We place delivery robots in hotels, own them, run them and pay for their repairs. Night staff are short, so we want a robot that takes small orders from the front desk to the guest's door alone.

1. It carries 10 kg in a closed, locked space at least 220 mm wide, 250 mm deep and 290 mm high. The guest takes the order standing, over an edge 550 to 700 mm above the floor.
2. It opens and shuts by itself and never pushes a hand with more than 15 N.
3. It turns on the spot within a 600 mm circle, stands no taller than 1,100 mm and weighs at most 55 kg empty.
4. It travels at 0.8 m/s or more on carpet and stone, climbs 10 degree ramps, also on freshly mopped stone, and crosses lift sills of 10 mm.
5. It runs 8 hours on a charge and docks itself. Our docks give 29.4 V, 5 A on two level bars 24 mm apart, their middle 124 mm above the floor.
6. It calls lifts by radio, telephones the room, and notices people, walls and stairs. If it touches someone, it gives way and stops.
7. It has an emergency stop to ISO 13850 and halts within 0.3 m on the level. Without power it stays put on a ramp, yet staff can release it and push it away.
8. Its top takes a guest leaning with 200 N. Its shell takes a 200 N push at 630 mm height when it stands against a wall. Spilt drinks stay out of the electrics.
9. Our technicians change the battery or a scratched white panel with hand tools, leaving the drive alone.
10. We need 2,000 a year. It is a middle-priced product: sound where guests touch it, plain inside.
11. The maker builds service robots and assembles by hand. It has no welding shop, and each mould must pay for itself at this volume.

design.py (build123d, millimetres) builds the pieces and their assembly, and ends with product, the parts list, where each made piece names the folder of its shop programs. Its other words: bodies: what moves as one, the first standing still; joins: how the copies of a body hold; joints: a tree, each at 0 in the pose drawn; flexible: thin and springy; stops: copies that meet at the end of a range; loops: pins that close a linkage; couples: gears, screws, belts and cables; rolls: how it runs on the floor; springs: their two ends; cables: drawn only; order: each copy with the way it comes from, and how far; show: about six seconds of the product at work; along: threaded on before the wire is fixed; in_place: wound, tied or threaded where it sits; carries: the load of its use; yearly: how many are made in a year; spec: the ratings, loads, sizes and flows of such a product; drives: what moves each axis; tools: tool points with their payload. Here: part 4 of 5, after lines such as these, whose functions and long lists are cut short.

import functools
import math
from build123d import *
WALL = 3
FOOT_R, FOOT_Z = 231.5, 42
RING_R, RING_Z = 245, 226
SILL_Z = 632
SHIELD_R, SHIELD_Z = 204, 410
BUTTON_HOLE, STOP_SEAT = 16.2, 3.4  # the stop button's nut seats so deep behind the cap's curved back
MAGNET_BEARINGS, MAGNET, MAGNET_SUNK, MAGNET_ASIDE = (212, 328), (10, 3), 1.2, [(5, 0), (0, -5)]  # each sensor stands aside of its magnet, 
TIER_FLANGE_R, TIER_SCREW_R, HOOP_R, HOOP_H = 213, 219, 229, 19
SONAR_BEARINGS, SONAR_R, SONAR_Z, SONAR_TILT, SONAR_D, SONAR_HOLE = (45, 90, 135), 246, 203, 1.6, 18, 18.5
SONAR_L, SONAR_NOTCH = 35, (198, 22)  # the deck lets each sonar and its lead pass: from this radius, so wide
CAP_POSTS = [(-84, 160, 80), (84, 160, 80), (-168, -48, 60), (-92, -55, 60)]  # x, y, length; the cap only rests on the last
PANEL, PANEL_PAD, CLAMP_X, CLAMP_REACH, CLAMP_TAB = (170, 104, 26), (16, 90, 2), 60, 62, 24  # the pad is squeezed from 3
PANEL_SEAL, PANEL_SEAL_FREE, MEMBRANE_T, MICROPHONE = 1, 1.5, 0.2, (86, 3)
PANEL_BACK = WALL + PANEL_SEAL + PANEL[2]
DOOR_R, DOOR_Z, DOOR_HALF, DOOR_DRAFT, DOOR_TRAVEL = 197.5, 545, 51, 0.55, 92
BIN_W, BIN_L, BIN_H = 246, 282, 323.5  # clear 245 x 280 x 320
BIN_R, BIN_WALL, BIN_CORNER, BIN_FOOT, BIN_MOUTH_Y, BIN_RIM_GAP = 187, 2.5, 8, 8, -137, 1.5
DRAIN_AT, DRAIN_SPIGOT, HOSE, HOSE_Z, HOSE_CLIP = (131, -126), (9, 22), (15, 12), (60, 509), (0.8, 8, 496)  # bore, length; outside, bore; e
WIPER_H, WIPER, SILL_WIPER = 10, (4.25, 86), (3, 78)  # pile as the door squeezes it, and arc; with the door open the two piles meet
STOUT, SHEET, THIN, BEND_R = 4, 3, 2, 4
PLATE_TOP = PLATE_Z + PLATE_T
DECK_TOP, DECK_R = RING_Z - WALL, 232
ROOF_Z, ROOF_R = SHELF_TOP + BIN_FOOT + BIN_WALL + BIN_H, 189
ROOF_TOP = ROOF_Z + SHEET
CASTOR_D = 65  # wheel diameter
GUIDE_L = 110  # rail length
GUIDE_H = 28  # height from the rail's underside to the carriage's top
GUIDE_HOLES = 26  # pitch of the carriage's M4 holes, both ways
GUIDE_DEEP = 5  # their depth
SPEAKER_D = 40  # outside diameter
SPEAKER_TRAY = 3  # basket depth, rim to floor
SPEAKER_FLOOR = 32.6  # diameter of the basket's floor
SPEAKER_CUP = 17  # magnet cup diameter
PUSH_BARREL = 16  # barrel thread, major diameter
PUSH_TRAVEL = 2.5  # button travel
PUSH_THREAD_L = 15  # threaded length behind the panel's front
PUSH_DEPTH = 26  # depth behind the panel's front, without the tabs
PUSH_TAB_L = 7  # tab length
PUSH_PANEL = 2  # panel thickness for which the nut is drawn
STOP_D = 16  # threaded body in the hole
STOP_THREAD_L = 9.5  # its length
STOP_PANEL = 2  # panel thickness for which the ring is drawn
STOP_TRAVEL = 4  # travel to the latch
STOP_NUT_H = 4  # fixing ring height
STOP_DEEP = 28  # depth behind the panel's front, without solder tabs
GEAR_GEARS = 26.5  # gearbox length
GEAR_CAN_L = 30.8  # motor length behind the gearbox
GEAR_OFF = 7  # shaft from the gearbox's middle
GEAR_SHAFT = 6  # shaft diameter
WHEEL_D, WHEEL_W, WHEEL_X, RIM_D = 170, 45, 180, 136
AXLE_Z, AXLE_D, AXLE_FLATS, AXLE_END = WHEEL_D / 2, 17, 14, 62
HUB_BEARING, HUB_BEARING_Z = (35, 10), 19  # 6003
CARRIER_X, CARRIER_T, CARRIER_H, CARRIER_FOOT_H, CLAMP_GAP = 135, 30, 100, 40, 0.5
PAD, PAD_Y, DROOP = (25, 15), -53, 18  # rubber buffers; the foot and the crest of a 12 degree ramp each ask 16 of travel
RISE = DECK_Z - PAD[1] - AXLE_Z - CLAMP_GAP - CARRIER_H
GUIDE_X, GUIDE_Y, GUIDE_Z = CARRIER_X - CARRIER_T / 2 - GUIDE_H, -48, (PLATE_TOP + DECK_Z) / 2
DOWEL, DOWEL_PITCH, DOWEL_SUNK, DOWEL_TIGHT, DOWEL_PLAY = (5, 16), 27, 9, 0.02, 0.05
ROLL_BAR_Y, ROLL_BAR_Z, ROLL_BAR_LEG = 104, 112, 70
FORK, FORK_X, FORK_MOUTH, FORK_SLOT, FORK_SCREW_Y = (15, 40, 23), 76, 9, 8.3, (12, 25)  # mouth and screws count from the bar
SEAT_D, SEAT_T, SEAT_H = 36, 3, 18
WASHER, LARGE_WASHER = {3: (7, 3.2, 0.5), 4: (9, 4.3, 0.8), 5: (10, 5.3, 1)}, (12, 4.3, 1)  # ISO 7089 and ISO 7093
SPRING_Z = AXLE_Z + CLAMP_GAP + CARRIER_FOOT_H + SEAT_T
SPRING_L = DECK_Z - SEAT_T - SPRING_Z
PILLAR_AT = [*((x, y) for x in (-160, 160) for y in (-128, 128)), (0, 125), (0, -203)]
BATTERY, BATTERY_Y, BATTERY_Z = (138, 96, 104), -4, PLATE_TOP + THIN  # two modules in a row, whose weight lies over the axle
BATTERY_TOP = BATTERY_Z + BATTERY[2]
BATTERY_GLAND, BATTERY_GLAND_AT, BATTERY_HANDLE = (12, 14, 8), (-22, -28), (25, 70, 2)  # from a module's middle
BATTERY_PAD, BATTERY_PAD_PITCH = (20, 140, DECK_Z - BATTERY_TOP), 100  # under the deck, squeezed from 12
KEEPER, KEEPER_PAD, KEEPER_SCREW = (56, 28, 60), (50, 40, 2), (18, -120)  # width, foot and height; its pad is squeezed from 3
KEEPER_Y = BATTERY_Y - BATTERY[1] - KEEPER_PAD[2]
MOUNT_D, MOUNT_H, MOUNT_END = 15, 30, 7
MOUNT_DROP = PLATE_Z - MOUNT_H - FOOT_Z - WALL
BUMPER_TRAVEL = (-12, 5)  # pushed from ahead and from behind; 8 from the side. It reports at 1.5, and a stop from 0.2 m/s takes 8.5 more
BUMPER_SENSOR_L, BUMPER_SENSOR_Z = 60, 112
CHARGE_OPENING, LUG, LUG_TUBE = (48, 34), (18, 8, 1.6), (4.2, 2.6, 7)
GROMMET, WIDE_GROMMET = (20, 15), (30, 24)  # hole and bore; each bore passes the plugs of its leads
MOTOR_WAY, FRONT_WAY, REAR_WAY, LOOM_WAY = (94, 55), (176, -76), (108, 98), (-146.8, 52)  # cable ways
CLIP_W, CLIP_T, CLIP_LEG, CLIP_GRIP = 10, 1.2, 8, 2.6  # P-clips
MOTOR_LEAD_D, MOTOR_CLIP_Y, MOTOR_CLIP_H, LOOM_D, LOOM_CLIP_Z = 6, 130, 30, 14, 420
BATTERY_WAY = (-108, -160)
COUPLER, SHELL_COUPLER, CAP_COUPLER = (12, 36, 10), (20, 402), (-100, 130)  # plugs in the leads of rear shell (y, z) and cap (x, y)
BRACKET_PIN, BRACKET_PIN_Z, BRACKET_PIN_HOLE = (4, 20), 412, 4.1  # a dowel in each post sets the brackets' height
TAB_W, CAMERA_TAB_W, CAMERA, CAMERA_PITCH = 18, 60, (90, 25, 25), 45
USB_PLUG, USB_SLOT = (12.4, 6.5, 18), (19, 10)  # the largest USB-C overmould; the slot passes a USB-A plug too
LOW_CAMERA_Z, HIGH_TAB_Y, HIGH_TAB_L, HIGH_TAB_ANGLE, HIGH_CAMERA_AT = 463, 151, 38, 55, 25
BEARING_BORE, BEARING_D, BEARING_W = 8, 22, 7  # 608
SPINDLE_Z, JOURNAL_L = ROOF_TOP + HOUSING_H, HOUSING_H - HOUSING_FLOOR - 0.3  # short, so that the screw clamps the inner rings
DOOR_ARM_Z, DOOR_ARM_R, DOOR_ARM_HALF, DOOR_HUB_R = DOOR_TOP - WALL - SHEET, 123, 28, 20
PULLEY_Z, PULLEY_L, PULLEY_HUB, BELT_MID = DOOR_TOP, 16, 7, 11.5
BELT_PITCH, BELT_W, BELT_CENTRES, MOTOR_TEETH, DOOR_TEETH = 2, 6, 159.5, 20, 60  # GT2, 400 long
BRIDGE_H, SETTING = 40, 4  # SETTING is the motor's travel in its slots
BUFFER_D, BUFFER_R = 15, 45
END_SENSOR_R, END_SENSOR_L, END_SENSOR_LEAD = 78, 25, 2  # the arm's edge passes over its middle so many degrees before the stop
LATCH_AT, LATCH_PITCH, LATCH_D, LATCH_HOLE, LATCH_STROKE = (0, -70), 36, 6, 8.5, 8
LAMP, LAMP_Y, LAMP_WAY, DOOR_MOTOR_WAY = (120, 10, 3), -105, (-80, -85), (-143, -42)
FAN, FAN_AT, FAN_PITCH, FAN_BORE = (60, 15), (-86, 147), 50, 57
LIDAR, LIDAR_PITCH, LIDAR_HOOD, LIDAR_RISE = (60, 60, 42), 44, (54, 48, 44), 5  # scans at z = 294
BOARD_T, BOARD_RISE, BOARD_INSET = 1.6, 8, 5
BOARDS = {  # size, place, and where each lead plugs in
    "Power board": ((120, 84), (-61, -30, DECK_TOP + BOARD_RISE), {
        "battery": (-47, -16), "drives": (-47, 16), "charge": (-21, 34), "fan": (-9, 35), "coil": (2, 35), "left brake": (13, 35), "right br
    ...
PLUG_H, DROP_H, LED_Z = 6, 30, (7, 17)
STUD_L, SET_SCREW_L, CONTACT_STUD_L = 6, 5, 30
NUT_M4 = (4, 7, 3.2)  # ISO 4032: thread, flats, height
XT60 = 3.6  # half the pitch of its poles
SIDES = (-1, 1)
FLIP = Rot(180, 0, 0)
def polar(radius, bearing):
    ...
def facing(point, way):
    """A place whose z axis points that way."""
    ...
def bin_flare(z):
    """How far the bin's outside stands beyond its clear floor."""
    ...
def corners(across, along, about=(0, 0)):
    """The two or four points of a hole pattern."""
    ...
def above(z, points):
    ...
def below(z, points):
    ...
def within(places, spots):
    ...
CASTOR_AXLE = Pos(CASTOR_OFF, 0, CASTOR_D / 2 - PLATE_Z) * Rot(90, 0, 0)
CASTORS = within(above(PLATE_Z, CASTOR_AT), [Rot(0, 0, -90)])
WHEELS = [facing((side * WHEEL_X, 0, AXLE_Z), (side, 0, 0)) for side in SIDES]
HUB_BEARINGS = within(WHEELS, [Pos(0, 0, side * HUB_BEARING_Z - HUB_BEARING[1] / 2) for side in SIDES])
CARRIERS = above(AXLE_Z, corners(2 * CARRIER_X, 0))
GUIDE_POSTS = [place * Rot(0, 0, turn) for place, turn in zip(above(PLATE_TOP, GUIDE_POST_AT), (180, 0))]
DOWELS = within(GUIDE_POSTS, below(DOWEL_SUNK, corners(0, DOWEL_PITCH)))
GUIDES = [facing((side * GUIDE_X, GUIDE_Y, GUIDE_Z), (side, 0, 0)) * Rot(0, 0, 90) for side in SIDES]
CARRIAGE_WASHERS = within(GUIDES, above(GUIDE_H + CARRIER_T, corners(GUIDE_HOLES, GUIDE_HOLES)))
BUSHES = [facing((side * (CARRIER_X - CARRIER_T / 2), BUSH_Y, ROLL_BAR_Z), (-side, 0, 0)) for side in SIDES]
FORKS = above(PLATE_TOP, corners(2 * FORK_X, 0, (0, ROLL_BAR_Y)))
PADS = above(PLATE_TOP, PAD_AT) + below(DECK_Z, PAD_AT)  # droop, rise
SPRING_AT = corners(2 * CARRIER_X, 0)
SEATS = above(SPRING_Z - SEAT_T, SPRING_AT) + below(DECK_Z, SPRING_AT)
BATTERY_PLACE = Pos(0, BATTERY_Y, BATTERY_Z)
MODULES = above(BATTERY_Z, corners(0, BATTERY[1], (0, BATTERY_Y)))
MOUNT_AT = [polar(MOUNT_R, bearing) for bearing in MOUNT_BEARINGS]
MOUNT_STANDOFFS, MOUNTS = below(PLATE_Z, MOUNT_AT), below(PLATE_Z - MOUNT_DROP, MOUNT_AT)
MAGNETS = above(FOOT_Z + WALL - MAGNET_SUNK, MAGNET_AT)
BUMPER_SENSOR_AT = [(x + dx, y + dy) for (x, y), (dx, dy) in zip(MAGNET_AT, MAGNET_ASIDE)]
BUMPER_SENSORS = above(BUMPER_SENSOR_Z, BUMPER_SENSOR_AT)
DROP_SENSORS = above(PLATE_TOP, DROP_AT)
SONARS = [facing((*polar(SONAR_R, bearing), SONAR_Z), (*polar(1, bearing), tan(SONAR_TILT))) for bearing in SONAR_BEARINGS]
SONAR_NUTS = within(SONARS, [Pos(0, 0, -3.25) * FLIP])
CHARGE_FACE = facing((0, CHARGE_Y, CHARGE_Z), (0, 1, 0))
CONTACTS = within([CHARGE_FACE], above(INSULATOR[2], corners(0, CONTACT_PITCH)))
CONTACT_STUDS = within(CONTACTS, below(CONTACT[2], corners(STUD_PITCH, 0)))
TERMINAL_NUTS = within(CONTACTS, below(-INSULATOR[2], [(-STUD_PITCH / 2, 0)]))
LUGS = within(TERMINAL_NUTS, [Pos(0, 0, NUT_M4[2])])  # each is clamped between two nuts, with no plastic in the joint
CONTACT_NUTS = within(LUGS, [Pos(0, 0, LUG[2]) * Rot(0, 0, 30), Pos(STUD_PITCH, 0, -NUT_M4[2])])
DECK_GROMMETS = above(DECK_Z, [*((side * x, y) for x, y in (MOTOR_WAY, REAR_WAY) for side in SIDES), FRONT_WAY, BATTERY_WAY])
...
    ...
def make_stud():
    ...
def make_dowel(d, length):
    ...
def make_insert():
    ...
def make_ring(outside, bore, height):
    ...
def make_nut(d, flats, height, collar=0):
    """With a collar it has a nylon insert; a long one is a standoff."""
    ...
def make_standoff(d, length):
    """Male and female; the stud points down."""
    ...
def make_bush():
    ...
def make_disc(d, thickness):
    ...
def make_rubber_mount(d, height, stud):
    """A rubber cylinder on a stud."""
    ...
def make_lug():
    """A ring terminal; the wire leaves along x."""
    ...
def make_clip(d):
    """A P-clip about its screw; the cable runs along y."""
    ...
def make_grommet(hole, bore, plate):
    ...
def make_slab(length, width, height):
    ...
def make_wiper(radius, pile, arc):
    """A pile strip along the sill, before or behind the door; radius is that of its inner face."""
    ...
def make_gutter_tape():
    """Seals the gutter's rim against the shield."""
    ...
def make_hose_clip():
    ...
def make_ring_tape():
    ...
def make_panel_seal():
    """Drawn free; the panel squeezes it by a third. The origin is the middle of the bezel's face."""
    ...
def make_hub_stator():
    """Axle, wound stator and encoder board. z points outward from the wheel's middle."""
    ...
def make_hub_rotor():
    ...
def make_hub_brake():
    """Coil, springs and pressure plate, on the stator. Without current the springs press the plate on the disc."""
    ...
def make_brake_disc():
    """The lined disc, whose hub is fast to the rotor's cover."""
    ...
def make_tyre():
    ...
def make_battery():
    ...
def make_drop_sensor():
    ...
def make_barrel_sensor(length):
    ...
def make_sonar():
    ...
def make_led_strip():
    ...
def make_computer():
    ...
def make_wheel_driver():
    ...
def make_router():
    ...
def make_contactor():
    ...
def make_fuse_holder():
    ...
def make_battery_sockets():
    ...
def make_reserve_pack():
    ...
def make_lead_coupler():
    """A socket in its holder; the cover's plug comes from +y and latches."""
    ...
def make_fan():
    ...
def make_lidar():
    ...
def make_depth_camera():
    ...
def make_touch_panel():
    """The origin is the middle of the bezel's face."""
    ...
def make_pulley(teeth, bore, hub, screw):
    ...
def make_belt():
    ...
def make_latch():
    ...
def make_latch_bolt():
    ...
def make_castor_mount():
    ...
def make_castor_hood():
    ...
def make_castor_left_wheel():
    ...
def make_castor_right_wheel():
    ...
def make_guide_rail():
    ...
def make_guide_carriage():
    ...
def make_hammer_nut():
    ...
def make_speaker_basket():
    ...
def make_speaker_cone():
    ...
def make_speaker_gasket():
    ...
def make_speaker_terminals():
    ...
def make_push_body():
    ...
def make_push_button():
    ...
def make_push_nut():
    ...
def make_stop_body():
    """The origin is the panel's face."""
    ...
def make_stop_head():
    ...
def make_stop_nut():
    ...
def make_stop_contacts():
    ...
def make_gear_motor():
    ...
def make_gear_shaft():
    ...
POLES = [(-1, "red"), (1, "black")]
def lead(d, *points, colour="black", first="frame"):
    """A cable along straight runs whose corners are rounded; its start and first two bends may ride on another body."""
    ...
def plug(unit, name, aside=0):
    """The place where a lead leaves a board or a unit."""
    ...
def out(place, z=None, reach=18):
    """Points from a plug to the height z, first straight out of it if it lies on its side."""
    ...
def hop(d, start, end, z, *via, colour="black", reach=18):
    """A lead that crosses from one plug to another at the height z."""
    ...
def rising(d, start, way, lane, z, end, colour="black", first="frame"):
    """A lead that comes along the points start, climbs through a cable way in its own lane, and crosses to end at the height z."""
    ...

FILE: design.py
def harness():
    power, motion, door = (functools.partial(plug, name) for name in BOARDS)
    left = lambda way: (-way[0], way[1])
    back = lambda place, depth: place * Pos(0, 0, -depth) * FLIP
    sockets = functools.partial(plug, "Battery sockets")
    gland = lambda k, reach: out(MODULES[k] * Pos(*BATTERY_GLAND_AT, BATTERY[2]) * facing((0, -BATTERY_GLAND[1] / 2, BATTERY_GLAND[2] / 2), FRONT), reach=reach)
    coupler = lambda k, side, reach: out(COUPLERS[k] * facing((0, side * COUPLER[1] / 2, COUPLER[2] / 2), (0, side, 0)), reach=reach)
    gland_z = BATTERY_TOP + BATTERY_GLAND[2] / 2
    lane = lambda k, radius=4.2, count=5: polar(radius, 360 * k / count)
    round_hatch = lambda side, z: [(side * 108, -188, z), (side * 108, -108, z)]
    clip_z = PLATE_TOP + MOTOR_CLIP_H + CLIP_T + MOTOR_LEAD_D / 2
    lug = lambda k: [(LUGS[k] * Pos(LUG[0] - LUG[1] / 2 + run, 0, LUG_TUBE[0] / 2 + back)).position for run, back in ((0, 0), (12, 0), (12, 44))]
    drop = lambda k, z: out(DROP_SENSORS[k] * Pos(0, 0, DROP_H), z)
    panel = lambda name, reach: out(plug("Touch panel", name), reach=reach)
    high_camera = out(back(CAMERAS[1], USB_PLUG[2]), reach=33)
    motor_plug = DOOR_MOTOR * Pos(-7.5, -GEAR_OFF - 11, -GEAR_GEARS - GEAR_CAN_L - 7)
    return [
        # 24 V: 2.5 mm2 from the pack to the wheel driver, 1.5 mm2 from the dock
        rising(6, [*gland(0, 50), (-60, -166, 196)], BATTERY_WAY, (4, -4), 284, sockets("module 1")),
        rising(6, [*gland(1, 20), (-34, -45, gland_z), (-34, -122, gland_z), (-64, -154, 196)], BATTERY_WAY, (-4, 0), 284, sockets("module 2")),
        hop(4, sockets("plus"), plug("Fuse holder", "in"), 280, (-126, -62), colour="red"),
        hop(4, sockets("minus"), power("battery", XT60), 264),
        hop(4, plug("Fuse holder", "out"), power("battery", -XT60), 272, colour="red"),
        hop(4, power("drives", -XT60), plug("Contactor", "in"), 286, colour="red"),
        hop(4, plug("Contactor", "out"), plug("Wheel driver", "plus"), 286, colour="red"),
        hop(4, power("drives", XT60), plug("Wheel driver", "minus"), 279),
        *[rising(3, lug(k) + [(-60, 135, 145 + 10 * k)], left(REAR_WAY), lane(3 + k, 7), 262 + 5 * k,
                 power("charge", 4 - 8 * k), colour) for k, colour in enumerate(("black", "red"))],
        # hub motors: phases, Hall sensors, encoder and brake in one jacket, with a free level run before the clip for the wheel's travel
        *[rising(MOTOR_LEAD_D, [(side * (WHEEL_X - AXLE_END), 0, AXLE_Z), (side * MOTOR_WAY[0], 0, AXLE_Z), (side * MOTOR_WAY[0], 0, clip_z),
                                *[(side * MOTOR_WAY[0], MOTOR_CLIP_Y + 32, z) for z in (clip_z, 184)]],
                 (side * MOTOR_WAY[0], MOTOR_WAY[1]), (0, 0), 298, plug("Wheel driver", name), first=f"{name} carrier") for side, name in zip(SIDES, ("left", "right"))],
        # each brake's two cores leave the jacket at the driver's plug
        *[hop(3, plug("Wheel driver", name, -4.5 * side), power(f"{name} brake"), 282, colour="yellow") for side, name in zip(SIDES, ("left", "right"))],
        # power button, stop circuit and wheel release; loops let the rear shell stand 300 off, and the cap 150 up, while their plugs are made
        lead(2.5, *out(sockets("wake"), 296), (-124, -60, 296), (-164, -14, 318), *coupler(0, -1, 16)[::-1]),
        lead(3, *out(back(BUTTONS[1], PUSH_DEPTH + PUSH_TAB_L), 330, 28), (-185, 90, 335), (-130, 160, 350), (-130, 160, 402), *coupler(0, 1, 80)[::-1]),
        # the wheel release's lead passes between the shelf's rim and the rear shell, over 60 from the open door's edge; its slack lies below the shelf
        lead(3, *out(back(BUTTONS[0], PUSH_DEPTH + PUSH_TAB_L)), (0, 159, 640), (60, 195.5, 600), (60, 195.5, 350), (130, 160, 350), (130, 160, 402), *coupler(1, 1, 80)[::-1]),
        hop(3, power("coil", -1.5), plug("Contactor", "coil"), 304),
        hop(1.6, power("coil", 2.5), plug("Contactor", "out", -3.5), 298, colour="red"),
        rising(4, out(power("stop"), 345), LOOM_WAY, lane(0), 870, [(-134, 104, 868), *coupler(2, -1, 16)[::-1]], "yellow"),
        lead(4, *coupler(2, 1, 16), (-66, 130, 892), (-135, 122, 896), (-135, 92, 900), (-40, 85, 912), *out(back(STOP_BUTTON, STOP_DEEP + 1), reach=50)[::-1], colour="yellow"),
        lead(3, *coupler(1, -1, 16), (164, -14, 330), *out(power("release"), 330)[::-1]),
        hop(3, plug("Reserve pack", "out"), power("reserve"), 340, colour="red"),
        # 12 V and 5 V
        hop(4, power("computer"), plug("Computer", "supply"), 290, colour="red"),
        hop(3, power("router"), plug("Router", "supply"), 308, colour="red"),
        hop(3, power("lidar"), plug("Lidar", "supply"), 290, colour="red"),
        *[hop(1.4, power("fan", side), facing((FAN_AT[0] + side, FAN_AT[1] - FAN[0] / 2, DECK_TOP + 8), (0, -1, 0)), 272, (side - 70, 60), colour=colour, reach=9) for side, colour in POLES],
        hop(4, power("link"), motion("link"), 258),
        rising(4, out(power("loom"), 335), LOOM_WAY, lane(2), 880, [(-146, 116, 880), *out(door("supply"), 880)[::-1]], "red"),
        # data
        hop(3, motion("driver"), plug("Wheel driver", "bus"), 276, colour="green"),
        hop(4, motion("computer"), plug("Computer", "motion"), 286, colour="grey"),
        hop(5, plug("Computer", "network"), plug("Router", "computer"), 304, (132, -45), colour="blue", reach=20),
        hop(5, plug("Lidar", "network"), plug("Router", "lidar"), 322, colour="blue", reach=20),
        rising(3, out(motion("loom"), 355), LOOM_WAY, lane(4), 874, door("bus"), "green"),
        rising(5, out(plug("Router", "panel"), 363), LOOM_WAY, lane(1), 906, [(-70, 66, 902), (-20, 150, 905), (-85, 146, 916), (-125, 138, 922), *panel("network", 34)[::-1]], "blue"),
        rising(4, out(plug("Computer", "high camera"), 385), LOOM_WAY, lane(3), high_camera[1].Z, [(-110, 34, high_camera[1].Z), *high_camera[::-1]], "grey"),
        lead(4, *out(plug("Computer", "low camera"), 400), (0, -125, 400), (0, -125, LOW_CAMERA_Z), back(CAMERAS[0], USB_PLUG[2]).position, colour="grey"),
        # sensors in the base
        *[rising(2.5, drop(k, low), way, lane(turn, 7), high, motion(f"drop {k + 1}"))
          for k, (low, way, turn, high) in enumerate(((170, left(REAR_WAY), 0, 314), (170, REAR_WAY, 3, 262), (190, left(REAR_WAY), 2, 326), (190, REAR_WAY, 0, 256)))],
        rising(2.5, drop(4, 190) + round_hatch(1, 190), FRONT_WAY, lane(3, 7), 256, motion("drop 5")),
        *[rising(2.5, out(back(SONARS[k], SONAR_L), reach=30), way, lane(turn, 7), z, motion(f"sonar {k + 1}"))
          for k, (way, turn, z) in enumerate(((REAR_WAY, 1, 310), (REAR_WAY, 2, 274), (left(REAR_WAY), 1, 320)))],
        rising(2.5, out(BUMPER_SENSORS[0], 182) + round_hatch(-1, 182)[::-1] + round_hatch(1, 182), FRONT_WAY, lane(2, 7), 268, motion("bumper 1")),
        rising(2.5, out(BUMPER_SENSORS[1], 175), FRONT_WAY, lane(0, 7), 274, motion("bumper 2")),
        hop(2.5, Pos(*polar(HOOP_R + 1.3, -15), RING_Z + LED_Z[1]), motion("ring"), 262, (135, -56)),
        # door and cap
        rising(4, [motor_plug.position], DOOR_MOTOR_WAY, (1.5, 0), 880, [(-100, -22, 880), (-60, 50, 880), *out(door("motor"), 880)[::-1]]),
        rising(2.5, out(Pos(4 - LAMP[0] / 2, LAMP_Y, ROOF_Z - LAMP[2]), ROOF_Z - 12), LAMP_WAY, (0, 0), 873, [(-40, -40, 873), (-28, 30, 873), *out(door("lamp"), 873)[::-1]]),
        lead(2.5, (LATCH_AT[0] + 13, LATCH_AT[1], 875), (40, LATCH_AT[1], 875), (40, 15, 875), *out(door("latch"), 875)[::-1]),
        *[lead(2.5, *out(back(place, END_SENSOR_L), 857), (*low, 857), (*high, 874), *out(door(name), 874)[::-1])
          for place, name, low, high in zip(END_SENSORS, ("shut", "open"), ((-32, 20), (85, 62)), ((-26, 55), (62, 78)))],
        lead(3, *out(door("panel"), 884), (-40, 104, 886), (-40, 130, 888), (60, 140, 890), (100, 146, 915), *panel("supply", 14)[::-1]),
        lead(3, *out(MICROPHONES * Pos(33, -15, MICROPHONE[1]), 902), (33, -10, 902), (35, 32, 914), (105, 52, 915), *panel("microphones", 14)[::-1], colour="grey"),
        *[hop(1.4, back(place * Pos(side * SPEAKER_CUP / 10, -(SPEAKER_FLOOR + SPEAKER_CUP) / 4, 0), SPEAKER_TRAY + 1.3), plug("Touch panel", f"{name} speaker", side), z + side, colour=colour, reach=9)
          for place, name, z in zip(SPEAKERS, ("left", "right"), (920, 912)) for side, colour in POLES],
    ]


# ---- Words for the product's description ----

def made(material, finish, *names):
    return {name: {"folder": name.lower().replace(" ", "_"), "material": material, "finish": finish} for name in names}


def bought(name, material, finish, grams, *threads):
    return {"bought": name, "material": material, "finish": finish, "grams": grams, **({"threads": list(threads)} if threads else {})}


def thread(d, start, end, where=(0, 0), male=False):
    pitch = {3: 0.5, 4: 0.7, 5: 0.8, 6: 1, 8: 1.25, 12: 1, 16: 1, 18: 1}[d]
    return {"male": male, "d": d, "pitch": pitch, "from": [*where, start], "to": [*where, end]}


def studded(d, length):
    return thread(d, 0, -STUD_L, male=True), thread(d, length, length - min(length - 1, 8))


def standoff(d, length):
    return bought(f"male-female hexagon standoff M{d} x {length} + {STUD_L}, brass", "brass", "brass", round(0.022 * d * d * length, 1), *studded(d, length))


def sleeve(d, length, grams):
    threads = [thread(d, 0, length)] if length <= 20 else [thread(d, 0, 10), thread(d, length, length - 10)]
    return bought(f"hexagon standoff M{d} x {length}, female-female, brass", "brass", "brass", grams, *threads)


def pulley(teeth, bore, hub, grams):
    grub = {"male": False, "d": 4, "pitch": 0.7, "from": [bore / 2, 0, PULLEY_HUB / 2], "to": [hub / 2, 0, PULLEY_HUB / 2]}
    return bought(f"timing pulley GT2, {teeth} teeth, {BELT_W} mm belt, bore {bore}", "aluminium 6061", "aluminium", grams, grub)


def some(name, *numbers):
    return [f"{name}-{number}" for number in numbers]


def every(name, count):
    return some(name, *range(1, count + 1))


def share(name, count, number):
    """The copies of one side, where each side has so many."""
    return every(name, count * number)[-count:]


def unit(name, number):
    """The parts of one bought unit."""
    return [f"{name} {part}-{number}" for part in UNIT_PARTS[name]]


def put(copies, way=(0, 0, 1), travel=40):
    return {"put": [copies] if isinstance(copies, str) else copies, "from": list(way), "travel": travel}


def along(name, places, numbers=None, travel=30, sign=1):
    """Steps that bring copies in along their own axes, those that lie alike together."""
    ways = {}
    for number in numbers or range(1, len(places) + 1):
        ways.setdefault(tuple(round(sign * v, 5) for v in Plane(places[number - 1]).z_dir), []).append(f"{name}-{number}")
    return [put(copies, way, travel) for way, copies in ways.items()]


def drive(name, *numbers):
    return along(name, at(name), numbers, float(SCREWS[name][0].split("x")[1]) + 2)


def group(name, first, *steps, way=(0, 0, 1), travel=100):
    return [{"group": name, "steps": [{"put": [first]}, *steps]}, put(f"@{name}", way, travel)]


def hinge(name, on, moves, place, **more):
    return {"name": name, "type": "hinge", "on": on, "moves": moves, "at": list(place.position), "axis": list(Plane(place).z_dir), **more}


def slide(name, moves, place, travel, **more):
    return {**hinge(name, "frame", moves, place, range=travel, **more), "type": "slide"}


UNIT_PARTS = {"Castor": ("mount", "hood", "left wheel", "right wheel"), "Speaker": ("basket", "cone", "gasket", "terminals"),
              "Button": ("body", "face"), "Release button": ("body", "face"), "Bumper mount": ("rubber", "end"), "Hub": ("stator", "rotor", "brake")}
TWINS = [(k, hand) for k in range(1, 5) for hand in ("left", "right")]
HANDS = [(1, -1, "left"), (2, 1, "right")]
UNDER, FRONT, REAR = (0, 0, -1), (0, -1, 0), (0, 1, 0)
HUB_MOTOR = "brushless hub servo motor 24 V 150 W, 170 mm solid grooved rubber tyre, 6 N m, 4096-count encoder, with spring-applied brake 6 N m, 24 V 5 W"
CASTOR = f"twin-wheel castor {CASTOR_D}, polyurethane treads on ball bearings, plate 70 x 70, 80 kg"
GEAR_MOTOR = "gear motor 37 mm, 12 V, 35 rpm, 0.7 N m at 0.7 A, encoder"
STOP = "emergency stop button 16 mm, 30 mm head, twist release, 2 NC"
SPEAKER = "small loudspeaker 40 x 5.5, 8 ohm, 1 W"
BUTTON = "panel push button 16 mm, momentary, flush, 3 A"
RELEASE = "panel push button 16 mm, momentary, flush, sealed, 3 A"
MOUNT = "rubber shear mount 15 x 30 M4, stud and tapped end"
SOLENOID = "solenoid bolt 12 V 5 W, spring return, stroke 8"
WHITE, BLACK = "#f2f0ec plastic", "#0b0b0f plastic"


if __name__ == "__main__":
    assembly = Compound(children=[
        make_base_plate(),  # Base plate-1
        make_skirt(),  # Skirt-1
        make_lower_tier(),  # Lower tier-1
        make_nose_ledge(),  # Nose ledge-1
        make_upper_tier(),  # Upper tier-1
        make_light_ring(),  # Light ring-1
        make_front_shell(),  # Front shell-1
        make_rear_shell(),  # Rear shell-1
        make_right_shoulder(),  # Right shoulder-1
        make_left_shoulder(),  # Left shoulder-1
        *[Rot(0, 0, turn) * make_side_strip() for turn in (180, 0)],  # Side strip
        make_shield(),  # Shield-1
        make_sensor_window(),  # Sensor window-1
        make_badge(),  # Badge-1
        make_wiper(SHIELD_R - WALL - WIPER[0], *WIPER),  # Wiper-1
        make_wiper(BIN_R + bin_flare(SILL_Z - 2), *SILL_WIPER),  # Sill wiper-1
        make_door_header(),  # Door header-1
        JAMB_PLACE * make_door_jamb(),  # Door jamb-1
        make_visor(),  # Visor-1
        make_door(),  # Door-1
        make_cap(),  # Cap-1
        *[place * make_castor_mount() for place in CASTORS],  # Castor mount
        *[place * make_castor_hood() for place in CASTORS],  # Castor hood
        *[place * make_castor_left_wheel() for place in CASTORS],  # Castor left wheel
        *[place * make_castor_right_wheel() for place in CASTORS],  # Castor right wheel
        *[place * make_hub_stator() for place in WHEELS],  # Hub stator
        *[place * make_hub_rotor() for place in WHEELS],  # Hub rotor
        *[place * make_hub_brake() for place in WHEELS],  # Hub brake
        *[place * make_brake_disc() for place in WHEELS],  # Brake disc
        *[place * make_ring(HUB_BEARING[0], AXLE_D + 0.06, HUB_BEARING[1]) for place in HUB_BEARINGS],  # Hub bearing
        *[place * make_tyre() for place in WHEELS],  # Tyre
        *[place * make_wheel_carrier() for place in CARRIERS],  # Wheel carrier
        *[place * make_axle_cap() for place in CARRIERS],  # Axle cap
        *[place * make_guide_post() for place in GUIDE_POSTS],  # Guide post
        *[place * make_dowel(*DOWEL) for place in DOWELS],  # Guide dowel
        *[place * make_guide_rail() for place in GUIDES],  # Guide rail
        *[place * make_guide_carriage() for place in GUIDES],  # Guide carriage
        *[place * make_ring(*WASHER[4]) for place in CARRIAGE_WASHERS],  # Carriage washer
        make_roll_bar(),  # Roll bar-1
        *[place * make_bush() for place in BUSHES],  # Roll bar bush
        *[place * make_roll_bar_fork() for place in FORKS],  # Roll bar fork
        *[place * make_rubber_mount(*PAD, 6) for place in PADS],  # Wheel buffer
        *[place * make_spring() for place in above(SPRING_Z, SPRING_AT)],  # Spring
        *[place * make_spring_seat() for place in SEATS],  # Spring seat
        *[place * Pos(0, 0, SEAT_T) * make_ring(*LARGE_WASHER) for place in SEATS],  # Seat washer
        *[place * make_standoff(4, MOUNT_DROP) for place in MOUNT_STANDOFFS],  # Bumper standoff
        *[place * make_rubber_mount(MOUNT_D, MOUNT_H - MOUNT_END, 4) for place in MOUNTS],  # Bumper mount rubber
        *[place * make_ring(MOUNT_D, 4, MOUNT_END) for place in above(FOOT_Z + WALL, MOUNT_AT)],  # Bumper mount end
        *[place * make_disc(*MAGNET) for place in MAGNETS],  # Bumper magnet
        *[place * make_barrel_sensor(BUMPER_SENSOR_L) for place in BUMPER_SENSORS],  # Bumper sensor
        *[place * make_nut(12, 18, 6) for place in above(PLATE_TOP, BUMPER_SENSOR_AT)],  # Bumper sensor nut
        *[place * make_drop_sensor() for place in DROP_SENSORS],  # Drop sensor
        *[place * make_sonar() for place in SONARS],  # Sonar
        *[place * make_nut(SONAR_D, 22, 4) for place in SONAR_NUTS],  # Sonar nut
        BATTERY_PLACE * make_battery_tray(),  # Battery tray-1
        *[place * make_battery() for place in MODULES],  # Battery
        *[place * make_slab(*BATTERY_PAD) for place in above(BATTERY_TOP, corners(BATTERY_PAD_PITCH, 0, (0, BATTERY_Y)))],  # Battery pad
        make_battery_keeper(),  # Battery keeper-1
        facing((0, KEEPER_Y, PLATE_TOP + KEEPER[2] - KEEPER_PAD[1] / 2), REAR) * make_slab(*KEEPER_PAD),  # Keeper pad-1
        make_charge_bracket(),  # Charge bracket-1
        CHARGE_FACE * make_insulator(),  # Insulator-1
        *[place * make_charge_contact() for place in CONTACTS],  # Charge contact
        *[place * make_stud() for place in CONTACT_STUDS],  # Contact stud
        *[place * make_nut(*NUT_M4) for place in TERMINAL_NUTS],  # Terminal nut
        *[place * make_lug() for place in LUGS],  # Ring terminal
        *[place * make_nut(*NUT_M4, 1.8) for place in CONTACT_NUTS],  # Contact nut
        *[place * make_pillar() for place in above(PLATE_TOP, PILLAR_AT)],  # Pillar
        make_deck(),  # Deck-1
        *[place * make_grommet(*WIDE_GROMMET, STOUT) for place in DECK_GROMMETS],  # Deck grommet
        *[place * make_grommet(*WIDE_GROMMET, SHEET) for place in LOOM_GROMMETS],  # Loom grommet
        *[place * make_grommet(*GROMMET, SHEET) for place in GROMMETS],  # Grommet
        *[place * make_standoff(4, MOTOR_CLIP_H) for place in CLIP_STANDOFFS],  # Clip standoff

        *[place * make_clip(MOTOR_LEAD_D) for place in CLIPS[:2]],  # Lead clip
        CLIPS[2] * make_clip(LOOM_D),  # Loom clip-1
        *[place * make_ring(*WASHER[4]) for place in CLIP_WASHERS],  # Clip washer
        Pos(0, 0, RING_Z) * make_led_strip(),  # LED strip-1
        Pos(0, 0, RING_Z) * make_ring_tape(),  # Ring tape-1
        UNITS["Computer"] * make_computer(),  # Computer-1
        UNITS["Wheel driver"] * make_wheel_driver(),  # Wheel driver-1
        UNITS["Router"] * make_router(),  # Router-1
        UNITS["Contactor"] * make_contactor(),  # Contactor-1
        UNITS["Fuse holder"] * make_fuse_holder(),  # Fuse holder-1
        UNITS["Battery sockets"] * make_battery_sockets(),  # Battery sockets-1
        UNITS["Reserve pack"] * make_reserve_pack(),  # Reserve pack-1
        *[place * make_lead_coupler() for place in COUPLERS],  # Lead coupler
        Pos(*FAN_AT, DECK_TOP) * make_fan(),  # Fan-1
        Pos(BOARDS["Power board"][1]) * make_power_board(),  # Power board-1
        Pos(BOARDS["Motion board"][1]) * make_motion_board(),  # Motion board-1
        Pos(BOARDS["Door board"][1]) * make_door_board(),  # Door board-1
        *[place * make_standoff(3, BOARD_RISE) for place in BOARD_STANDOFFS[:8]],  # Board standoff
        *[place * make_nut(3, 5.5, BOARD_RISE) for place in BOARD_STANDOFFS[8:]],  # Door board standoff
        *[place * make_standoff(3, LIDAR_RISE) for place in LIDAR_STANDOFFS],  # Lidar standoff
        make_lidar_plate(),  # Lidar plate-1
        UNITS["Lidar"] * make_lidar(),  # Lidar-1
        *[place * make_post() for place in above(DECK_TOP, POST_AT)],  # Post
        *[place * make_hammer_nut() for place in SLOT_NUTS],  # Slot nut
        *[place * make_dowel(*BRACKET_PIN) for place in BRACKET_PINS],  # Bracket dowel
        *[Rot(0, 0, turn) * make_side_bracket() for turn in (180, 0)],  # Side bracket
        *[place * make_ring(*WASHER[5]) for place in BRACKET_WASHERS],  # Bracket washer
        make_shelf(),  # Shelf-1
        make_bin(),  # Bin-1
        make_gutter(),  # Gutter-1
        make_gutter_tape(),  # Gutter tape-1
        Pos(*DRAIN_AT, HOSE_Z[0]) * make_ring(*HOSE, HOSE_Z[1] - HOSE_Z[0]),  # Drain hose-1
        Pos(*DRAIN_AT, HOSE_CLIP[2]) * make_hose_clip(),  # Hose clip-1
        *[place * make_door_track() for place in TRACKS],  # Door track
        *[place * make_depth_camera() for place in CAMERAS],  # Depth camera
        make_top_plate(),  # Top plate-1
        Pos(0, LAMP_Y, ROOF_Z - LAMP[2]) * make_slab(*LAMP),  # Bin lamp-1
        Pos(0, 0, ROOF_TOP) * make_bearing_housing(),  # Bearing housing-1
        *[place * make_ring(BEARING_D, 12.7, BEARING_W) for place in BEARINGS],  # Bearing outer ring
        *[place * make_ring(12.5, BEARING_BORE, BEARING_W) for place in BEARINGS],  # Bearing inner ring
        BEARINGS[0] * Pos(0, 0, BEARING_W) * make_bearing_spacer(),  # Bearing spacer-1
        Pos(0, 0, SPINDLE_Z) * make_spindle(),  # Spindle-1
        BEARINGS[0] * FLIP * make_ring(*LARGE_WASHER),  # Spindle washer-1
        make_door_arm(),  # Door arm-1
        *[place * make_nut(4, 7, BRIDGE_H) for place in BRIDGE_STANDOFFS],  # Bridge standoff
        make_motor_bridge(),  # Motor bridge-1
        DOOR_MOTOR * make_gear_motor(),  # Door motor-1
        DOOR_MOTOR * make_gear_shaft(),  # Door motor shaft-1
        *[DOOR_MOTOR * place * make_ring(*WASHER[3]) for place in above(THIN, GEAR_HOLES[::2])],  # Motor washer
        PULLEYS[0] * make_pulley(MOTOR_TEETH, GEAR_SHAFT, 16, 4),  # Motor pulley-1
        PULLEYS[1] * make_pulley(DOOR_TEETH, BEARING_BORE, 20, 4),  # Door pulley-1
        *[place * make_set_screw(4, SET_SCREW_L) for place in SET_SCREWS],  # Set screw
        Pos(0, 0, PULLEY_Z + BELT_MID) * make_belt(),  # Belt-1
        *[place * make_rubber_mount(BUFFER_D, BUFFER_D, 4) for place in BUFFERS],  # Door buffer
        *[place * make_nut(*NUT_M4) for place in within(BUFFERS, UNDER_BRIDGE)],  # Buffer nut
        *[place * make_barrel_sensor(END_SENSOR_L) for place in END_SENSORS],  # End sensor
        *[place * make_nut(12, 18, 6) for place in within(END_SENSORS, UNDER_BRIDGE)],  # End sensor nut
        *[place * make_nut(3, 5.5, 2.4, 1.6) for place in above(ROOF_TOP + THIN, LATCH_HOLES)],  # Latch nut
        Pos(*LATCH_AT, ROOF_TOP) * make_latch(),  # Latch-1
        Pos(*LATCH_AT, ROOF_TOP) * make_latch_bolt(),  # Latch bolt-1
        UNITS["Touch panel"] * make_touch_panel(),  # Touch panel-1
        UNITS["Touch panel"] * make_panel_seal(),  # Panel seal-1
        *[UNITS["Touch panel"] * place * make_slab(*PANEL_PAD) for place in below(-PANEL_BACK, corners(2 * CLAMP_X, 0))],  # Panel pad
        *[Pos(side * CLAMP_X, 0, 0) * make_panel_clamp() for side in SIDES],  # Panel clamp
        *[place * make_speaker_basket() for place in SPEAKERS],  # Speaker basket
        *[place * make_speaker_cone() for place in SPEAKERS],  # Speaker cone
        *[place * make_speaker_gasket() for place in SPEAKERS],  # Speaker gasket
        *[place * make_speaker_terminals() for place in SPEAKERS],  # Speaker terminals
        *[place * make_disc(SPEAKER_D, MEMBRANE_T) for place in SPEAKERS],  # Speaker membrane
        MICROPHONES * make_disc(*MICROPHONE),  # Microphone array-1
        *[place * make_insert() for place in CAP_FEET[:3]],  # Cap insert
        *[place * make_standoff(4, CAP_POSTS[0][2]) for place in CAP_FEET[:2]],  # Rear cap standoff
        CAP_FEET[2] * make_standoff(4, CAP_POSTS[2][2]),  # Side cap standoff
        CAP_FEET[3] * make_nut(4, 7, CAP_POSTS[3][2]),  # Front cap standoff
        STOP_BUTTON * make_stop_body(),  # Stop button-1
        STOP_BUTTON * make_stop_head(),  # Stop button head-1
        STOP_BUTTON * Pos(0, 0, STOP_PANEL - STOP_SEAT) * make_stop_nut(),  # Stop button nut-1
        STOP_BUTTON * make_stop_contacts(),  # Stop button contacts-1
        BUTTONS[0] * make_push_body(),  # Release button body-1
        BUTTONS[1] * make_push_body(),  # Button body-1
        BUTTONS[0] * make_push_button(),  # Release button face-1
        BUTTONS[1] * make_push_button(),  # Button face-1
        *[place * make_push_nut() for place in BUTTON_NUTS],  # Button nut
        *screws("Castor screw"),  # Castor screw
        *screws("Guide foot screw"),  # Guide foot screw
        *screws("Guide head screw"),  # Guide head screw
        *screws("Rail screw"),  # Rail screw
        *screws("Carriage screw"),  # Carriage screw
        *screws("Fork screw"),  # Fork screw
        *screws("Axle screw"),  # Axle screw
        *screws("Lower seat screw"),  # Lower seat screw
        *screws("Upper seat screw"),  # Upper seat screw
        *screws("Tray screw"),  # Tray screw
        *screws("Keeper screw"),  # Keeper screw
        *screws("Clip screw"),  # Clip screw
        *screws("Charge bracket screw"),  # Charge bracket screw
        *screws("Insulator screw"),  # Insulator screw
        *screws("Pillar foot screw"),  # Pillar foot screw
        *screws("Pillar head screw"),  # Pillar head screw
        *screws("Post foot screw"),  # Post foot screw
        *screws("Post head screw"),  # Post head screw
        *screws("Skirt screw"),  # Skirt screw
        *screws("Tier screw"),  # Tier screw
        *screws("Computer screw"),  # Computer screw
        *screws("Unit screw"),  # Unit screw
        *screws("Fan screw"),  # Fan screw
        *screws("Board screw"),  # Board screw
        *screws("Board foot screw"),  # Board foot screw
        *screws("Lidar screw"),  # Lidar screw
        *screws("Lidar plate screw"),  # Lidar plate screw
        *screws("Bracket screw"),  # Bracket screw
        *screws("Shelf screw"),  # Shelf screw
        *screws("Bin screw"),  # Bin screw
        *screws("Track screw"),  # Track screw
        *screws("Camera screw"),  # Camera screw
        *screws("Shield screw"),  # Shield screw
        *screws("Visor screw"),  # Visor screw
        *screws("Header screw"),  # Header screw
        *screws("Housing screw"),  # Housing screw
        *screws("Spindle screw"),  # Spindle screw
        *screws("Motor screw"),  # Motor screw
        *screws("Bridge screw"),  # Bridge screw
        *screws("Bridge foot screw"),  # Bridge foot screw
        *screws("Latch screw"),  # Latch screw
        *screws("Arm screw"),  # Arm screw
        *screws("Door screw"),  # Door screw
        *screws("Clamp screw"),  # Clamp screw
        *screws("Cap screw"),  # Cap screw
        *screws("Shell screw"),  # Shell screw
    ])

product = {
    "name": "Hotel delivery robot",
    "yearly": 2000,
    "pieces": {
        **made("ABS", WHITE, "Lower tier", "Nose ledge", "Upper tier", "Front shell", "Rear shell", "Right shoulder", "Left shoulder"),
        **made("ABS", BLACK, "Cap", "Shield", "Side strip"),
        **made("ABS", "#241c1c plastic", "Skirt"),
        **made("ABS", "light grey plastic", "Bin"),
        **made("ABS", "dark grey plastic", "Door header", "Door jamb", "Gutter"),
        **made("PC", BLACK, "Visor", "Sensor window"),  # a grade that is black to the eye and clear to the cameras' infrared
        **made("PC", "#08061c plastic", "Door"),  # deeply tinted, not opaque
        **made("PC", "#ffa050 plastic", "Light ring"),
        **made("PET", WHITE, "Badge"),
        **made("acetal (POM)", "black plastic", "Door track", "Spring seat", "Insulator", "Roll bar fork"),
        **made("mild steel S235", "zinc steel", "Base plate", "Deck", "Battery tray", "Battery keeper", "Charge bracket", "Side bracket", "Motor bridge",
               "Door arm", "Panel clamp", "Axle cap", "Guide post"),
        **made("steel C45", "zinc steel", "Roll bar"),
        **made("free-cutting steel 11SMnPb30", "zinc steel", "Pillar", "Spindle"),
        **made("aluminium 5052-H32", "aluminium", "Shelf", "Lidar plate"),
        **made("aluminium 5052-H32", "light grey paint", "Top plate"),
        **made("aluminium 6061-T6", "aluminium", "Bearing housing", "Bearing spacer", "Wheel carrier"),
        **made("aluminium 6063-T6", "aluminium", "Post"),
        **made("brass C260", "nickel", "Charge contact"),
        **made("spring steel", "steel", "Spring"),
        **made("FR4", "green", *BOARDS),
        "Castor mount": bought(CASTOR, "zinc steel", "zinc steel", 210),
        "Castor hood": bought(CASTOR, "pa6", "black plastic", 60),
        **{f"Castor {hand} wheel": bought(CASTOR, "pa6", "dark grey plastic", 42) for *_, hand in HANDS},
        "Hub stator": bought(HUB_MOTOR, "steel", "copper", 1500),
        "Hub rotor": bought(HUB_MOTOR, "aluminium", "aluminium", 1250),
        "Hub brake": bought(HUB_MOTOR, "steel", "zinc steel", 390),
        "Brake disc": bought(HUB_MOTOR, "steel", "steel", 60),
        "Hub bearing": bought(HUB_MOTOR, "steel", "steel", 40),
        "Tyre": bought(HUB_MOTOR, "rubber", "dark grey rubber", 420),
        "Guide rail": bought(f"profile rail 15, {GUIDE_L} long", "bearing steel", "ground steel", 160),
        "Guide carriage": bought("ball carriage for profile rail 15, standard, sealed, 11.4 kN, 100 N m", "bearing steel", "ground steel", 180,
                                 *[thread(4, GUIDE_H, GUIDE_H - GUIDE_DEEP, hole) for hole in corners(GUIDE_HOLES, GUIDE_HOLES)]),
        **{f"{name} dowel": {"bought": f"ISO2338 {d}x{length}"} for name, (d, length) in (("Guide", DOWEL), ("Bracket", BRACKET_PIN))},
        "Roll bar bush": bought("flanged plain bush 8 x 10 x 10, flange 15, plastic", "acetal", "grey plastic", 0.6),
        "Wheel buffer": bought("rubber stop buffer 25 x 15, stud M6, 600 N", "rubber", "black rubber", 16, thread(6, 0, -STUD_L, male=True)),
        "Bumper standoff": standoff(4, MOUNT_DROP),
        "Bumper mount rubber": bought(MOUNT, "rubber", "black rubber", 6, thread(4, 0, -STUD_L, male=True)),
        "Bumper mount end": bought(MOUNT, "zinc steel", "zinc steel", 7, thread(4, 0, MOUNT_END)),
        "Door buffer": bought("rubber stop buffer 15 x 15, stud M4", "rubber", "black rubber", 5, thread(4, 0, -STUD_L, male=True)),
        "Buffer nut": {"bought": "ISO4032 M4"},
        "End sensor": bought("inductive proximity sensor M12 x 1, flush, range 4 mm, 12 V, NPN open collector", "brass", "nickel", 14, thread(12, 0, -END_SENSOR_L, male=True)),
        **{f"{name} sensor nut": {"bought": "ISO4035 M12x1"} for name in ("End", "Bumper")},
        "Bumper sensor": bought("linear Hall sensor M12 x 1, 60 long, 5 V, analogue output", "brass", "nickel", 30, thread(12, 0, -BUMPER_SENSOR_L, male=True)),
        "Bumper magnet": {"bought": f"MAGNET {MAGNET[0]}x{MAGNET[1]}"},
        "Drop sensor": bought("infrared distance sensor M12 x 1, 5 V", "brass", "nickel", 18, thread(12, 0, -12, male=True)),
        "Sonar": bought("ultrasonic sensor M18 x 1, 35 long, 5 V", "abs", WHITE, 18, thread(SONAR_D, 0, -SONAR_L, male=True)),
        "Sonar nut": bought("sensor nut M18 x 1", "pa6", "black plastic", 1, thread(SONAR_D, 0, 4)),
        **{f"{name} washer": bought("large washer M4, 4.3 x 12 x 1, ISO 7093", "steel", "zinc steel", 0.8) for name in ("Seat", "Spindle")},
        **{f"{name} washer": {"bought": f"ISO7089 M{d}"} for name, d in (("Motor", 3), ("Clip", 4), ("Carriage", 4), ("Bracket", 5))},
        "Battery": bought("lithium-ion battery module 7S4P 21700, 25.2 V 18 Ah, for parallel use, 30 A protection board and thermistor, lead with plug, lifting strap", "abs", "blue plastic", 2500),
        "Battery sockets": bought("twin XT60 socket with signal pins, wired in parallel, on a flange", "pa6", "yellow plastic", 35),
        "Reserve pack": bought("lithium-ion reserve pack 7S 25.2 V 0.8 Ah in an ABS case with ears, 2 A protection board and thermistor", "abs", "blue plastic", 190),
        "Lead coupler": bought("keyed, latching wire-to-wire plug and socket, 4 poles, 5 A, in a self-adhesive holder", "pa6", "black plastic", 5),
        "Keeper pad": bought("self-adhesive foam pad 50 x 40 x 3", "foam", "black", 0.6),
        "Gutter tape": bought("self-adhesive closed-cell foam tape 4 x 1.5", "foam", "black", 0.3),
        "Drain hose": {**bought("silicone hose 12 x 15, 450 long", "silicone", "grey rubber", 33), "flexible": True},
        "Hose clip": {**bought("spring band hose clip 15", "spring steel", "zinc steel", 3), "flexible": True},
        "Battery pad": bought("self-adhesive foam pad 140 x 20 x 12", "foam", "black", 3),
        "Panel pad": bought("self-adhesive foam pad 90 x 16 x 3", "foam", "black", 0.5),
        "Panel seal": bought("closed-cell foam gasket for a 7 inch panel, 1.5 thick, self-adhesive", "foam", "black", 1),
        "Ring tape": bought("self-adhesive foam tape 4 x 1.5", "foam", "white", 1),
        "Wiper": bought("self-adhesive pile strip 10 x 6", "felt", "black", 3),
        "Sill wiper": bought("self-adhesive pile strip 10 x 4.5", "felt", "black", 2),
        **{name: {**bought(f"snap-in rubber grommet {hole} x {bore}, for a {plate} mm plate", "rubber", "black rubber", hole / 10), "flexible": True}
           for name, (hole, bore), plate in (("Deck grommet", WIDE_GROMMET, STOUT), ("Loom grommet", WIDE_GROMMET, SHEET), ("Grommet", GROMMET, SHEET))},
        **{name: {**bought(f"nylon P-clip {d} mm, 10 wide, M4, black", "pa6", "black plastic", grams), "flexible": True} for name, d, grams in (("Lead clip", MOTOR_LEAD_D, 0.65), ("Loom clip", LOOM_D, 0.9))},
        "LED strip": {**bought("addressable RGB LED strip, 144 LEDs a metre, 5 V 8 W, self-adhesive, 1.44 m", "polyimide", "white plastic", 30), "flexible": True},
        "Bin lamp": bought("blue LED bar 12 V 1.5 W, self-adhesive", "aluminium", "#4060ff plastic", 8),
        "Computer": bought("fanless industrial computer 12 V 20 W", "aluminium", "dark grey paint", 1200),
        "Wheel driver": bought("dual hub servo driver 24 V, 2 x 15 A, CAN", "aluminium", "black paint", 450),
        "Router": bought("Wi-Fi and 4G router with lift radio and three aerials, 12 V 3 W", "steel", "grey paint", 280),
        "Contactor": bought("DC contactor 50 A, coil 12 V 2 W", "pa6", "black plastic", 130),
        "Fuse holder": bought("MIDI fuse holder with 30 A fuse", "pa6", "red plastic", 45),
        "Fan": bought("axial fan 60 x 60 x 15, 12 V 1.6 W, 28 m3/h", "pbt", "black plastic", 41),
        "Lidar": bought("planar lidar 270 degrees, 10 m, class 1, 12 V 4 W", "aluminium", "#16243c plastic", 250, *[thread(3, 0, 6, hole) for hole in corners(LIDAR_PITCH, LIDAR_PITCH)]),
        "Depth camera": bought("stereo depth camera 90 x 25 x 25, USB 5 V 2 W", "aluminium", "dark grey paint", 72, *[thread(3, 0, 6, hole) for hole in corners(CAMERA_PITCH, 0)]),
        "Touch panel": bought("7 inch touch panel computer with audio amplifier, 12 V 6 W", "glass", "#7fc0f0 plastic", 420),
        "Speaker basket": bought(SPEAKER, "zinc steel", "zinc steel", 10.3),
        "Speaker cone": {**bought(SPEAKER, "paper or polyester film", "black", 0.32), "flexible": True},
        "Speaker gasket": bought(SPEAKER, "grey board", "grey", 0.18),
        "Speaker terminals": bought(SPEAKER, "epoxy board with solder pads", "green", 0.07),
        "Speaker membrane": {**bought("waterproof acoustic membrane 40, polyester, self-adhesive rim", "polyester film", "black", 0.2), "flexible": True},
        "Microphone array": bought("round array of 7 microphones with sealed ports, self-adhesive, USB 5 V 0.5 W", "epoxy board", "green", 25),
        "Stop button": bought(STOP, "pa6", "black plastic", 5, thread(STOP_D, -STOP_THREAD_L, -0.5, male=True)),
        "Stop button head": bought(STOP, "pa6", "red plastic", 6),
        "Stop button nut": bought(STOP, "pa6", "grey plastic", 1.5, thread(STOP_D, -STOP_PANEL, -STOP_PANEL - STOP_NUT_H)),
        "Stop button contacts": bought(STOP, "pa6", "grey plastic", 5),
        "Button body": bought(BUTTON, "stainless steel 304", "blackened steel", 13.7, thread(PUSH_BARREL, 0, -PUSH_THREAD_L, male=True)),
        "Button face": bought(BUTTON, "stainless steel 304", "blackened steel", 2.3),
        "Release button body": bought(RELEASE, "stainless steel 304", "blackened steel", 13.7, thread(PUSH_BARREL, 0, -PUSH_THREAD_L, male=True)),
        "Release button face": bought(RELEASE, "stainless steel 304", "blackened steel", 2.3),
        "Button nut": bought("panel nut M16 x 1", "nickel brass", "nickel", 2.4, thread(PUSH_BARREL, -PUSH_PANEL, -PUSH_PANEL - 3)),
        "Door motor": bought(GEAR_MOTOR, "steel", "zinc steel", 175, *[thread(3, 0, -3, hole) for hole in GEAR_HOLES]),
        "Door motor shaft": bought(GEAR_MOTOR, "steel", "steel", 7),
        "Motor pulley": pulley(MOTOR_TEETH, GEAR_SHAFT, 16, 6),
        "Door pulley": pulley(DOOR_TEETH, BEARING_BORE, 20, 31),
        "Belt": {**bought("timing belt round-tooth 2 mm, 6 wide, endless, 400 long, 200 teeth", "rubber", "black rubber", 3), "flexible": True},
        "Latch": bought(SOLENOID, "steel", "zinc steel", 70),
        "Latch bolt": bought(SOLENOID, "steel", "steel", 9),
        "Bearing outer ring": {"bought": "BEARING 608"},
        "Bearing inner ring": {"bought": "BEARING 608"},
        "Slot nut": bought("hammer nut with spring leaf for profile 20, slot 6, M5, steel", "mild steel", "zinc steel", 1, thread(5, 1.3, -3.1)),
        "Board standoff": standoff(3, BOARD_RISE),
        "Lidar standoff": standoff(3, LIDAR_RISE),
        "Clip standoff": standoff(4, MOTOR_CLIP_H),
        "Door board standoff": sleeve(3, BOARD_RISE, 1.4),
        "Bridge standoff": sleeve(4, BRIDGE_H, 12.8),
        "Rear cap standoff": standoff(4, CAP_POSTS[0][2]),
        "Side cap standoff": standoff(4, CAP_POSTS[2][2]),
        "Front cap standoff": sleeve(4, CAP_POSTS[3][2], 19.2),
        "Cap insert": {"bought": f"INSERT M4x{STUD_L}"},
        "Contact stud": {"bought": f"STUD M4x{CONTACT_STUD_L}"},
        "Ring terminal": bought("bare ring terminal 2.5 mm2, M4", "copper, tinned", "tin", 1.2),
        "Terminal nut": {"bought": "ISO4032 M4"},
        "Contact nut": {"bought": "ISO10511 M4"},
        "Latch nut": {"bought": "ISO10511 M3"},
        "Set screw": {"bought": f"ISO4026 M4x{SET_SCREW_L}"},
        **{name: {"bought": standard} for name, (standard, _) in SCREWS.items()},
    },
    "bodies": {
        "frame": ["Base plate-1"],
        **{f"{hand} carrier": [*(f"{name}-{k}" for name in ("Wheel carrier", "Guide carriage", "Axle cap", "Hub stator", "Hub brake", "Roll bar bush", "Spring seat", "Seat washer", "Lower seat screw")),
                               *share("Carriage screw", 4, k), *share("Carriage washer", 4, k), *share("Axle screw", 2, k)] for k, _, hand in HANDS},
        **{f"{hand} wheel": [f"Hub rotor-{k}", f"Brake disc-{k}", f"Tyre-{k}", *share("Hub bearing", 2, k)] for k, _, hand in HANDS},
        "roll bar": ["Roll bar-1"],
        **{f"castor {k}": [f"Castor hood-{k}"] for k in range(1, 5)},
        **{f"castor {k} {hand}": [f"Castor {hand} wheel-{k}"] for k, hand in TWINS},
        "door": ["Door-1", "Door arm-1", "Spindle-1", "Bearing spacer-1", "Spindle washer-1", "Spindle screw-1", "Door pulley-1", "Set screw-2",
                 *every("Bearing inner ring", 2), *every("Arm screw", 3), *every("Door screw", 3)],
        "door motor": ["Door motor shaft-1", "Motor pulley-1", "Set screw-1"],
        "latch": ["Latch bolt-1"],
        "bumper": ["Lower tier-1", "Nose ledge-1", "Skirt-1", *every("Skirt screw", 4), *every("Bumper magnet", 2), *every("Bumper mount end", 4)],
        "stop key": ["Stop button head-1"],
        "release key": ["Release button face-1"],
        "power key": ["Button face-1"],
    },
    "joins": [
        *[[f"Roll bar bush-{k}", f"Wheel carrier-{k}", "press"] for k in (1, 2)],
        *[[f"Guide dowel-{k}", f"Guide post-{(k + 1) // 2}", "press"] for k in range(1, 5)],
        *[[f"Bracket dowel-{k}", f"Post-{k}", "press"] for k in range(1, 5)],
        *[[f"Contact stud-{k}", f"Charge contact-{(k + 1) // 2}", "press"] for k in range(1, 5)],  # self-clinching: the brass flows into the stud's groove
        *[[copy, "Cap-1", "press"] for copy in every("Cap insert", 3)],  # knurled, and melted in
        *[[copy, "Bearing housing-1", "glue"] for copy in every("Bearing outer ring", 2)],  # by retaining compound
        *[[copy, plate, "snap"] for copy, plate in zip(every("Deck grommet", 6) + every("Loom grommet", 2) + every("Grommet", 2), ["Deck-1"] * 6 + ["Shelf-1"] + ["Top plate-1"] * 3)],
        *[[copy, "Lower tier-1", "glue"] for copy in (*every("Bumper magnet", 2), "Nose ledge-1")],
        *[[f"Side strip-{k}", f"Side bracket-{k}", "snap"] for k in (1, 2)],
        ["Drain hose-1", "Gutter-1", "press"], ["Hose clip-1", "Drain hose-1", "clamp"],
        # the rest are held by adhesive tape
        *[[copy, base, "glue"] for copy, base in zip(every("Lead coupler", 3), (*every("Side bracket", 2), "Top plate-1"))],
        ["Gutter tape-1", "Gutter-1", "glue"], ["Keeper pad-1", "Battery keeper-1", "glue"],
        *[[copy, "Cap-1", "glue"] for copy in (*every("Speaker membrane", 2), "Microphone array-1", "Panel seal-1")],
        *[[f"Speaker gasket-{k}", f"Speaker membrane-{k}", "glue"] for k in (1, 2)],
        *[[copy, "Bin-1", "glue"] for copy in ("Door jamb-1", "Sill wiper-1")],
        *[[copy, "Deck-1", "glue"] for copy in every("Battery pad", 2)],
        *[[copy, "Shield-1", "glue"] for copy in ("Sensor window-1", "Badge-1", "Wiper-1")],
        ["LED strip-1", "Upper tier-1", "glue"], ["Bin lamp-1", "Top plate-1", "glue"], ["Ring tape-1", "Upper tier-1", "glue"],
        *[[f"Panel pad-{k}", "Touch panel-1", "glue"] for k in (1, 2)],
    ],
    "joints": [
        *[slide(f"{hand} suspension", f"{hand} carrier", Pos(side * (GUIDE_X + GUIDE_H), GUIDE_Y, GUIDE_Z), [-DROOP, RISE]) for _, side, hand in HANDS],
        hinge("roll bar", "left carrier", "roll bar", BUSHES[0], range=[math.degrees(math.asin(drop / ROLL_BAR_LEG)) for drop in (-RISE, DROOP)]),
        *[hinge(f"{hand} wheel", f"{hand} carrier", f"{hand} wheel", facing((side * WHEEL_X, 0, AXLE_Z), (-1, 0, 0))) for _, side, hand in HANDS],
        *[hinge(f"castor swivel {k}", "frame", f"castor {k}", place) for k, place in enumerate(CASTORS, 1)],
        *[hinge(f"castor roll {k} {hand}", f"castor {k}", f"castor {k} {hand}", CASTORS[k - 1] * CASTOR_AXLE) for k, hand in TWINS],
        slide("latch", "latch", Pos(*LATCH_AT, DOOR_ARM_Z) * FLIP, [0, LATCH_STROKE], holds_by=["Latch-1", "Latch bolt-1"]),  # by the solenoid's own spring
        hinge("door", "frame", "door", Pos(0, 0, SPINDLE_Z), range=[0, DOOR_TRAVEL], after={"latch": LATCH_STROKE}),
        hinge("door motor", "frame", "door motor", DOOR_MOTOR),
        slide("bumper", "bumper", facing((0, 0, FOOT_Z), REAR), list(BUMPER_TRAVEL)),  # it floats on its rubber mounts in every level direction
        slide("stop button", "stop key", STOP_BUTTON * FLIP, [0, STOP_TRAVEL]),
        *[slide(f"{name} button", f"{name} key", place * FLIP, [0, PUSH_TRAVEL]) for name, place in zip(("release", "power"), BUTTONS)],
    ],
    "loops": [
        {"between": ["roll bar", "right carrier"], "at": list(BUSHES[1].position), "axis": [1, 0, 0]},
        {"between": ["frame", "roll bar"], "at": [FORK_X, ROLL_BAR_Y, ROLL_BAR_Z], "axis": [1, 0, 0], "type": "slot", "along": [0, 1, 0]},
    ],
    "stops": [
        *[{"joint": f"{hand} suspension", "at": end, "between": [f"Wheel carrier-{k}", f"Wheel buffer-{k + more}"]} for k, _, hand in HANDS for end, more in ((-DROOP, 0), (RISE, 2))],
        *[{"joint": "bumper", "at": end, "between": ["Lower tier-1", "Base plate-1"]} for end in BUMPER_TRAVEL],
        {"joint": "door", "at": 0, "between": ["Door arm-1", "Door buffer-1"]},
        {"joint": "door", "at": DOOR_TRAVEL, "between": ["Door arm-1", "Door buffer-2"]},
    ],
    "couples": [{"follows": "door motor", "drive": "door", "between": ["Motor pulley-1", "Door pulley-1"], "belt": "Belt-1"}],
    "springs": [{"copy": f"Spring-{k}", "from": [f"{hand} carrier", [side * CARRIER_X, 0, SPRING_Z]], "to": ["frame", [side * CARRIER_X, 0, SPRING_Z + SPRING_L]]} for k, side, hand in HANDS],
    "rolls": {"along": [0, 1, 0], "wheels": [*([f"{hand} wheel", f"Tyre-{k}"] for k, _, hand in HANDS), *([f"castor roll {k} {hand}", f"Castor {hand} wheel-{k}"] for k, hand in TWINS)]},
    "drives": [
        *[{"joint": f"{hand} wheel", "by": [f"Hub stator-{k}", f"Hub rotor-{k}"], "rated": 6, "peak": 10, "speed": 607, "brake": True} for k, _, hand in HANDS],
        {"joint": "door", "by": ["Door motor-1", "Door motor shaft-1"], "rated": 0.5, "peak": 2, "speed": 70},
        {"joint": "latch", "by": ["Latch-1", "Latch bolt-1"], "rated": 1, "peak": 8, "speed": 100},
    ],

    "tools": [{"on": "Bin-1", "at": [0, 0, ROOF_Z - BIN_H], "payload_kg": 10}],
    "carries": [{"on": ["Bin-1"], "newtons": 100}],
    # The pack is two modules in parallel: 907 Wh, 816 of them usable. Standing takes 67 W with the converters' losses, and driving laden on carpet 27 W more: 8.7 hours.
    # The power button, held for three seconds, switches the pack's output at its protection boards.
    # 25.2 V, 30 A: pack > battery sockets > fuse > power board > contactor > wheel driver > each hub motor with its Hall sensors and encoder (12 A peak).
    # 25.2 V, 2 A: power board > stop button's second contact > both hub brakes (0.2 A each), lifted by a transistor once the servos hold;
    #   and from that contact by 22 ohm to the driver's side of the contactor, which closes only on a charged bus. A bus that stays full shows a welded contactor.
    # 29.4 V, 5 A: dock > charge contacts > blocking diodes and 7 A fuse on the power board > pack; the diodes keep the contacts dead,
    #   and a divider ahead of them tells the motion board when the dock is met.
    # 12 V, 5 A from the power board: computer, router, lidar, fan, contactor coil, and by a 3 A fuse and the loom the door board,
    #   which drives the door motor (held to 0.7 A: 10 N at the door's edge), latch and bin lamp, feeds the touch panel, and reads encoder and end sensors.
    # 5 V, 3 A from the power board: motion board, and from it LED strip, sonars, drop sensors and the bumper's sensors, which are zeroed at rest.
    # The stop button's first contact lies in series with the contactor's coil. A stop, a blown fuse or a dead pack cuts the drives and lets the brakes fall in:
    # 25.2 V, 0.4 A: reserve pack or main pack > rest contact of a relay on the power board, open while the contactor's coil has current
    #   > wheel release, as long as it is held > both hub brakes; the same current holds the contactor open.
    #   The power board keeps the reserve charged; it lifts the brakes for nearly two hours with the main pack flat, fused or switched off.
    # The cameras hang on the computer's USB, speakers and microphones on the touch panel. Lidar and cameras slow the robot before obstacles and edges;
    #   bumper and drop sensors back them up at creeping speed.
    #   Without the all-clear of lidar and cameras, the motion board holds the robot to 0.2 m/s forward and 0.1 in reverse.
    "cables": harness(),
    "order": [
        {"put": ["Base plate-1"]},
        *[put(unit("Castor", k), UNDER) for k in range(1, 5)], *drive("Castor screw"),
        put(every("Drop sensor", 5) + some("Wheel buffer", 1, 2)), put(every("Bumper sensor", 2), travel=70), put(every("Bumper sensor nut", 2)),
        put(every("Bumper standoff", 4), UNDER), *[put(unit("Bumper mount", k), UNDER) for k in range(1, 5)],
        put("Charge bracket-1", UNDER, 70), *drive("Charge bracket screw"),
        *[{"group": f"contact {k}", "steps": [{"put": [f"Charge contact-{k}"]}, put(share("Contact stud", 2, k), REAR)]} for k in (1, 2)],
        *group("charge block", "Insulator-1", put("@contact 1", REAR), put("@contact 2", REAR), put(every("Terminal nut", 2), FRONT),
               put(every("Ring terminal", 2), FRONT), put(every("Contact nut", 4), FRONT), way=REAR),
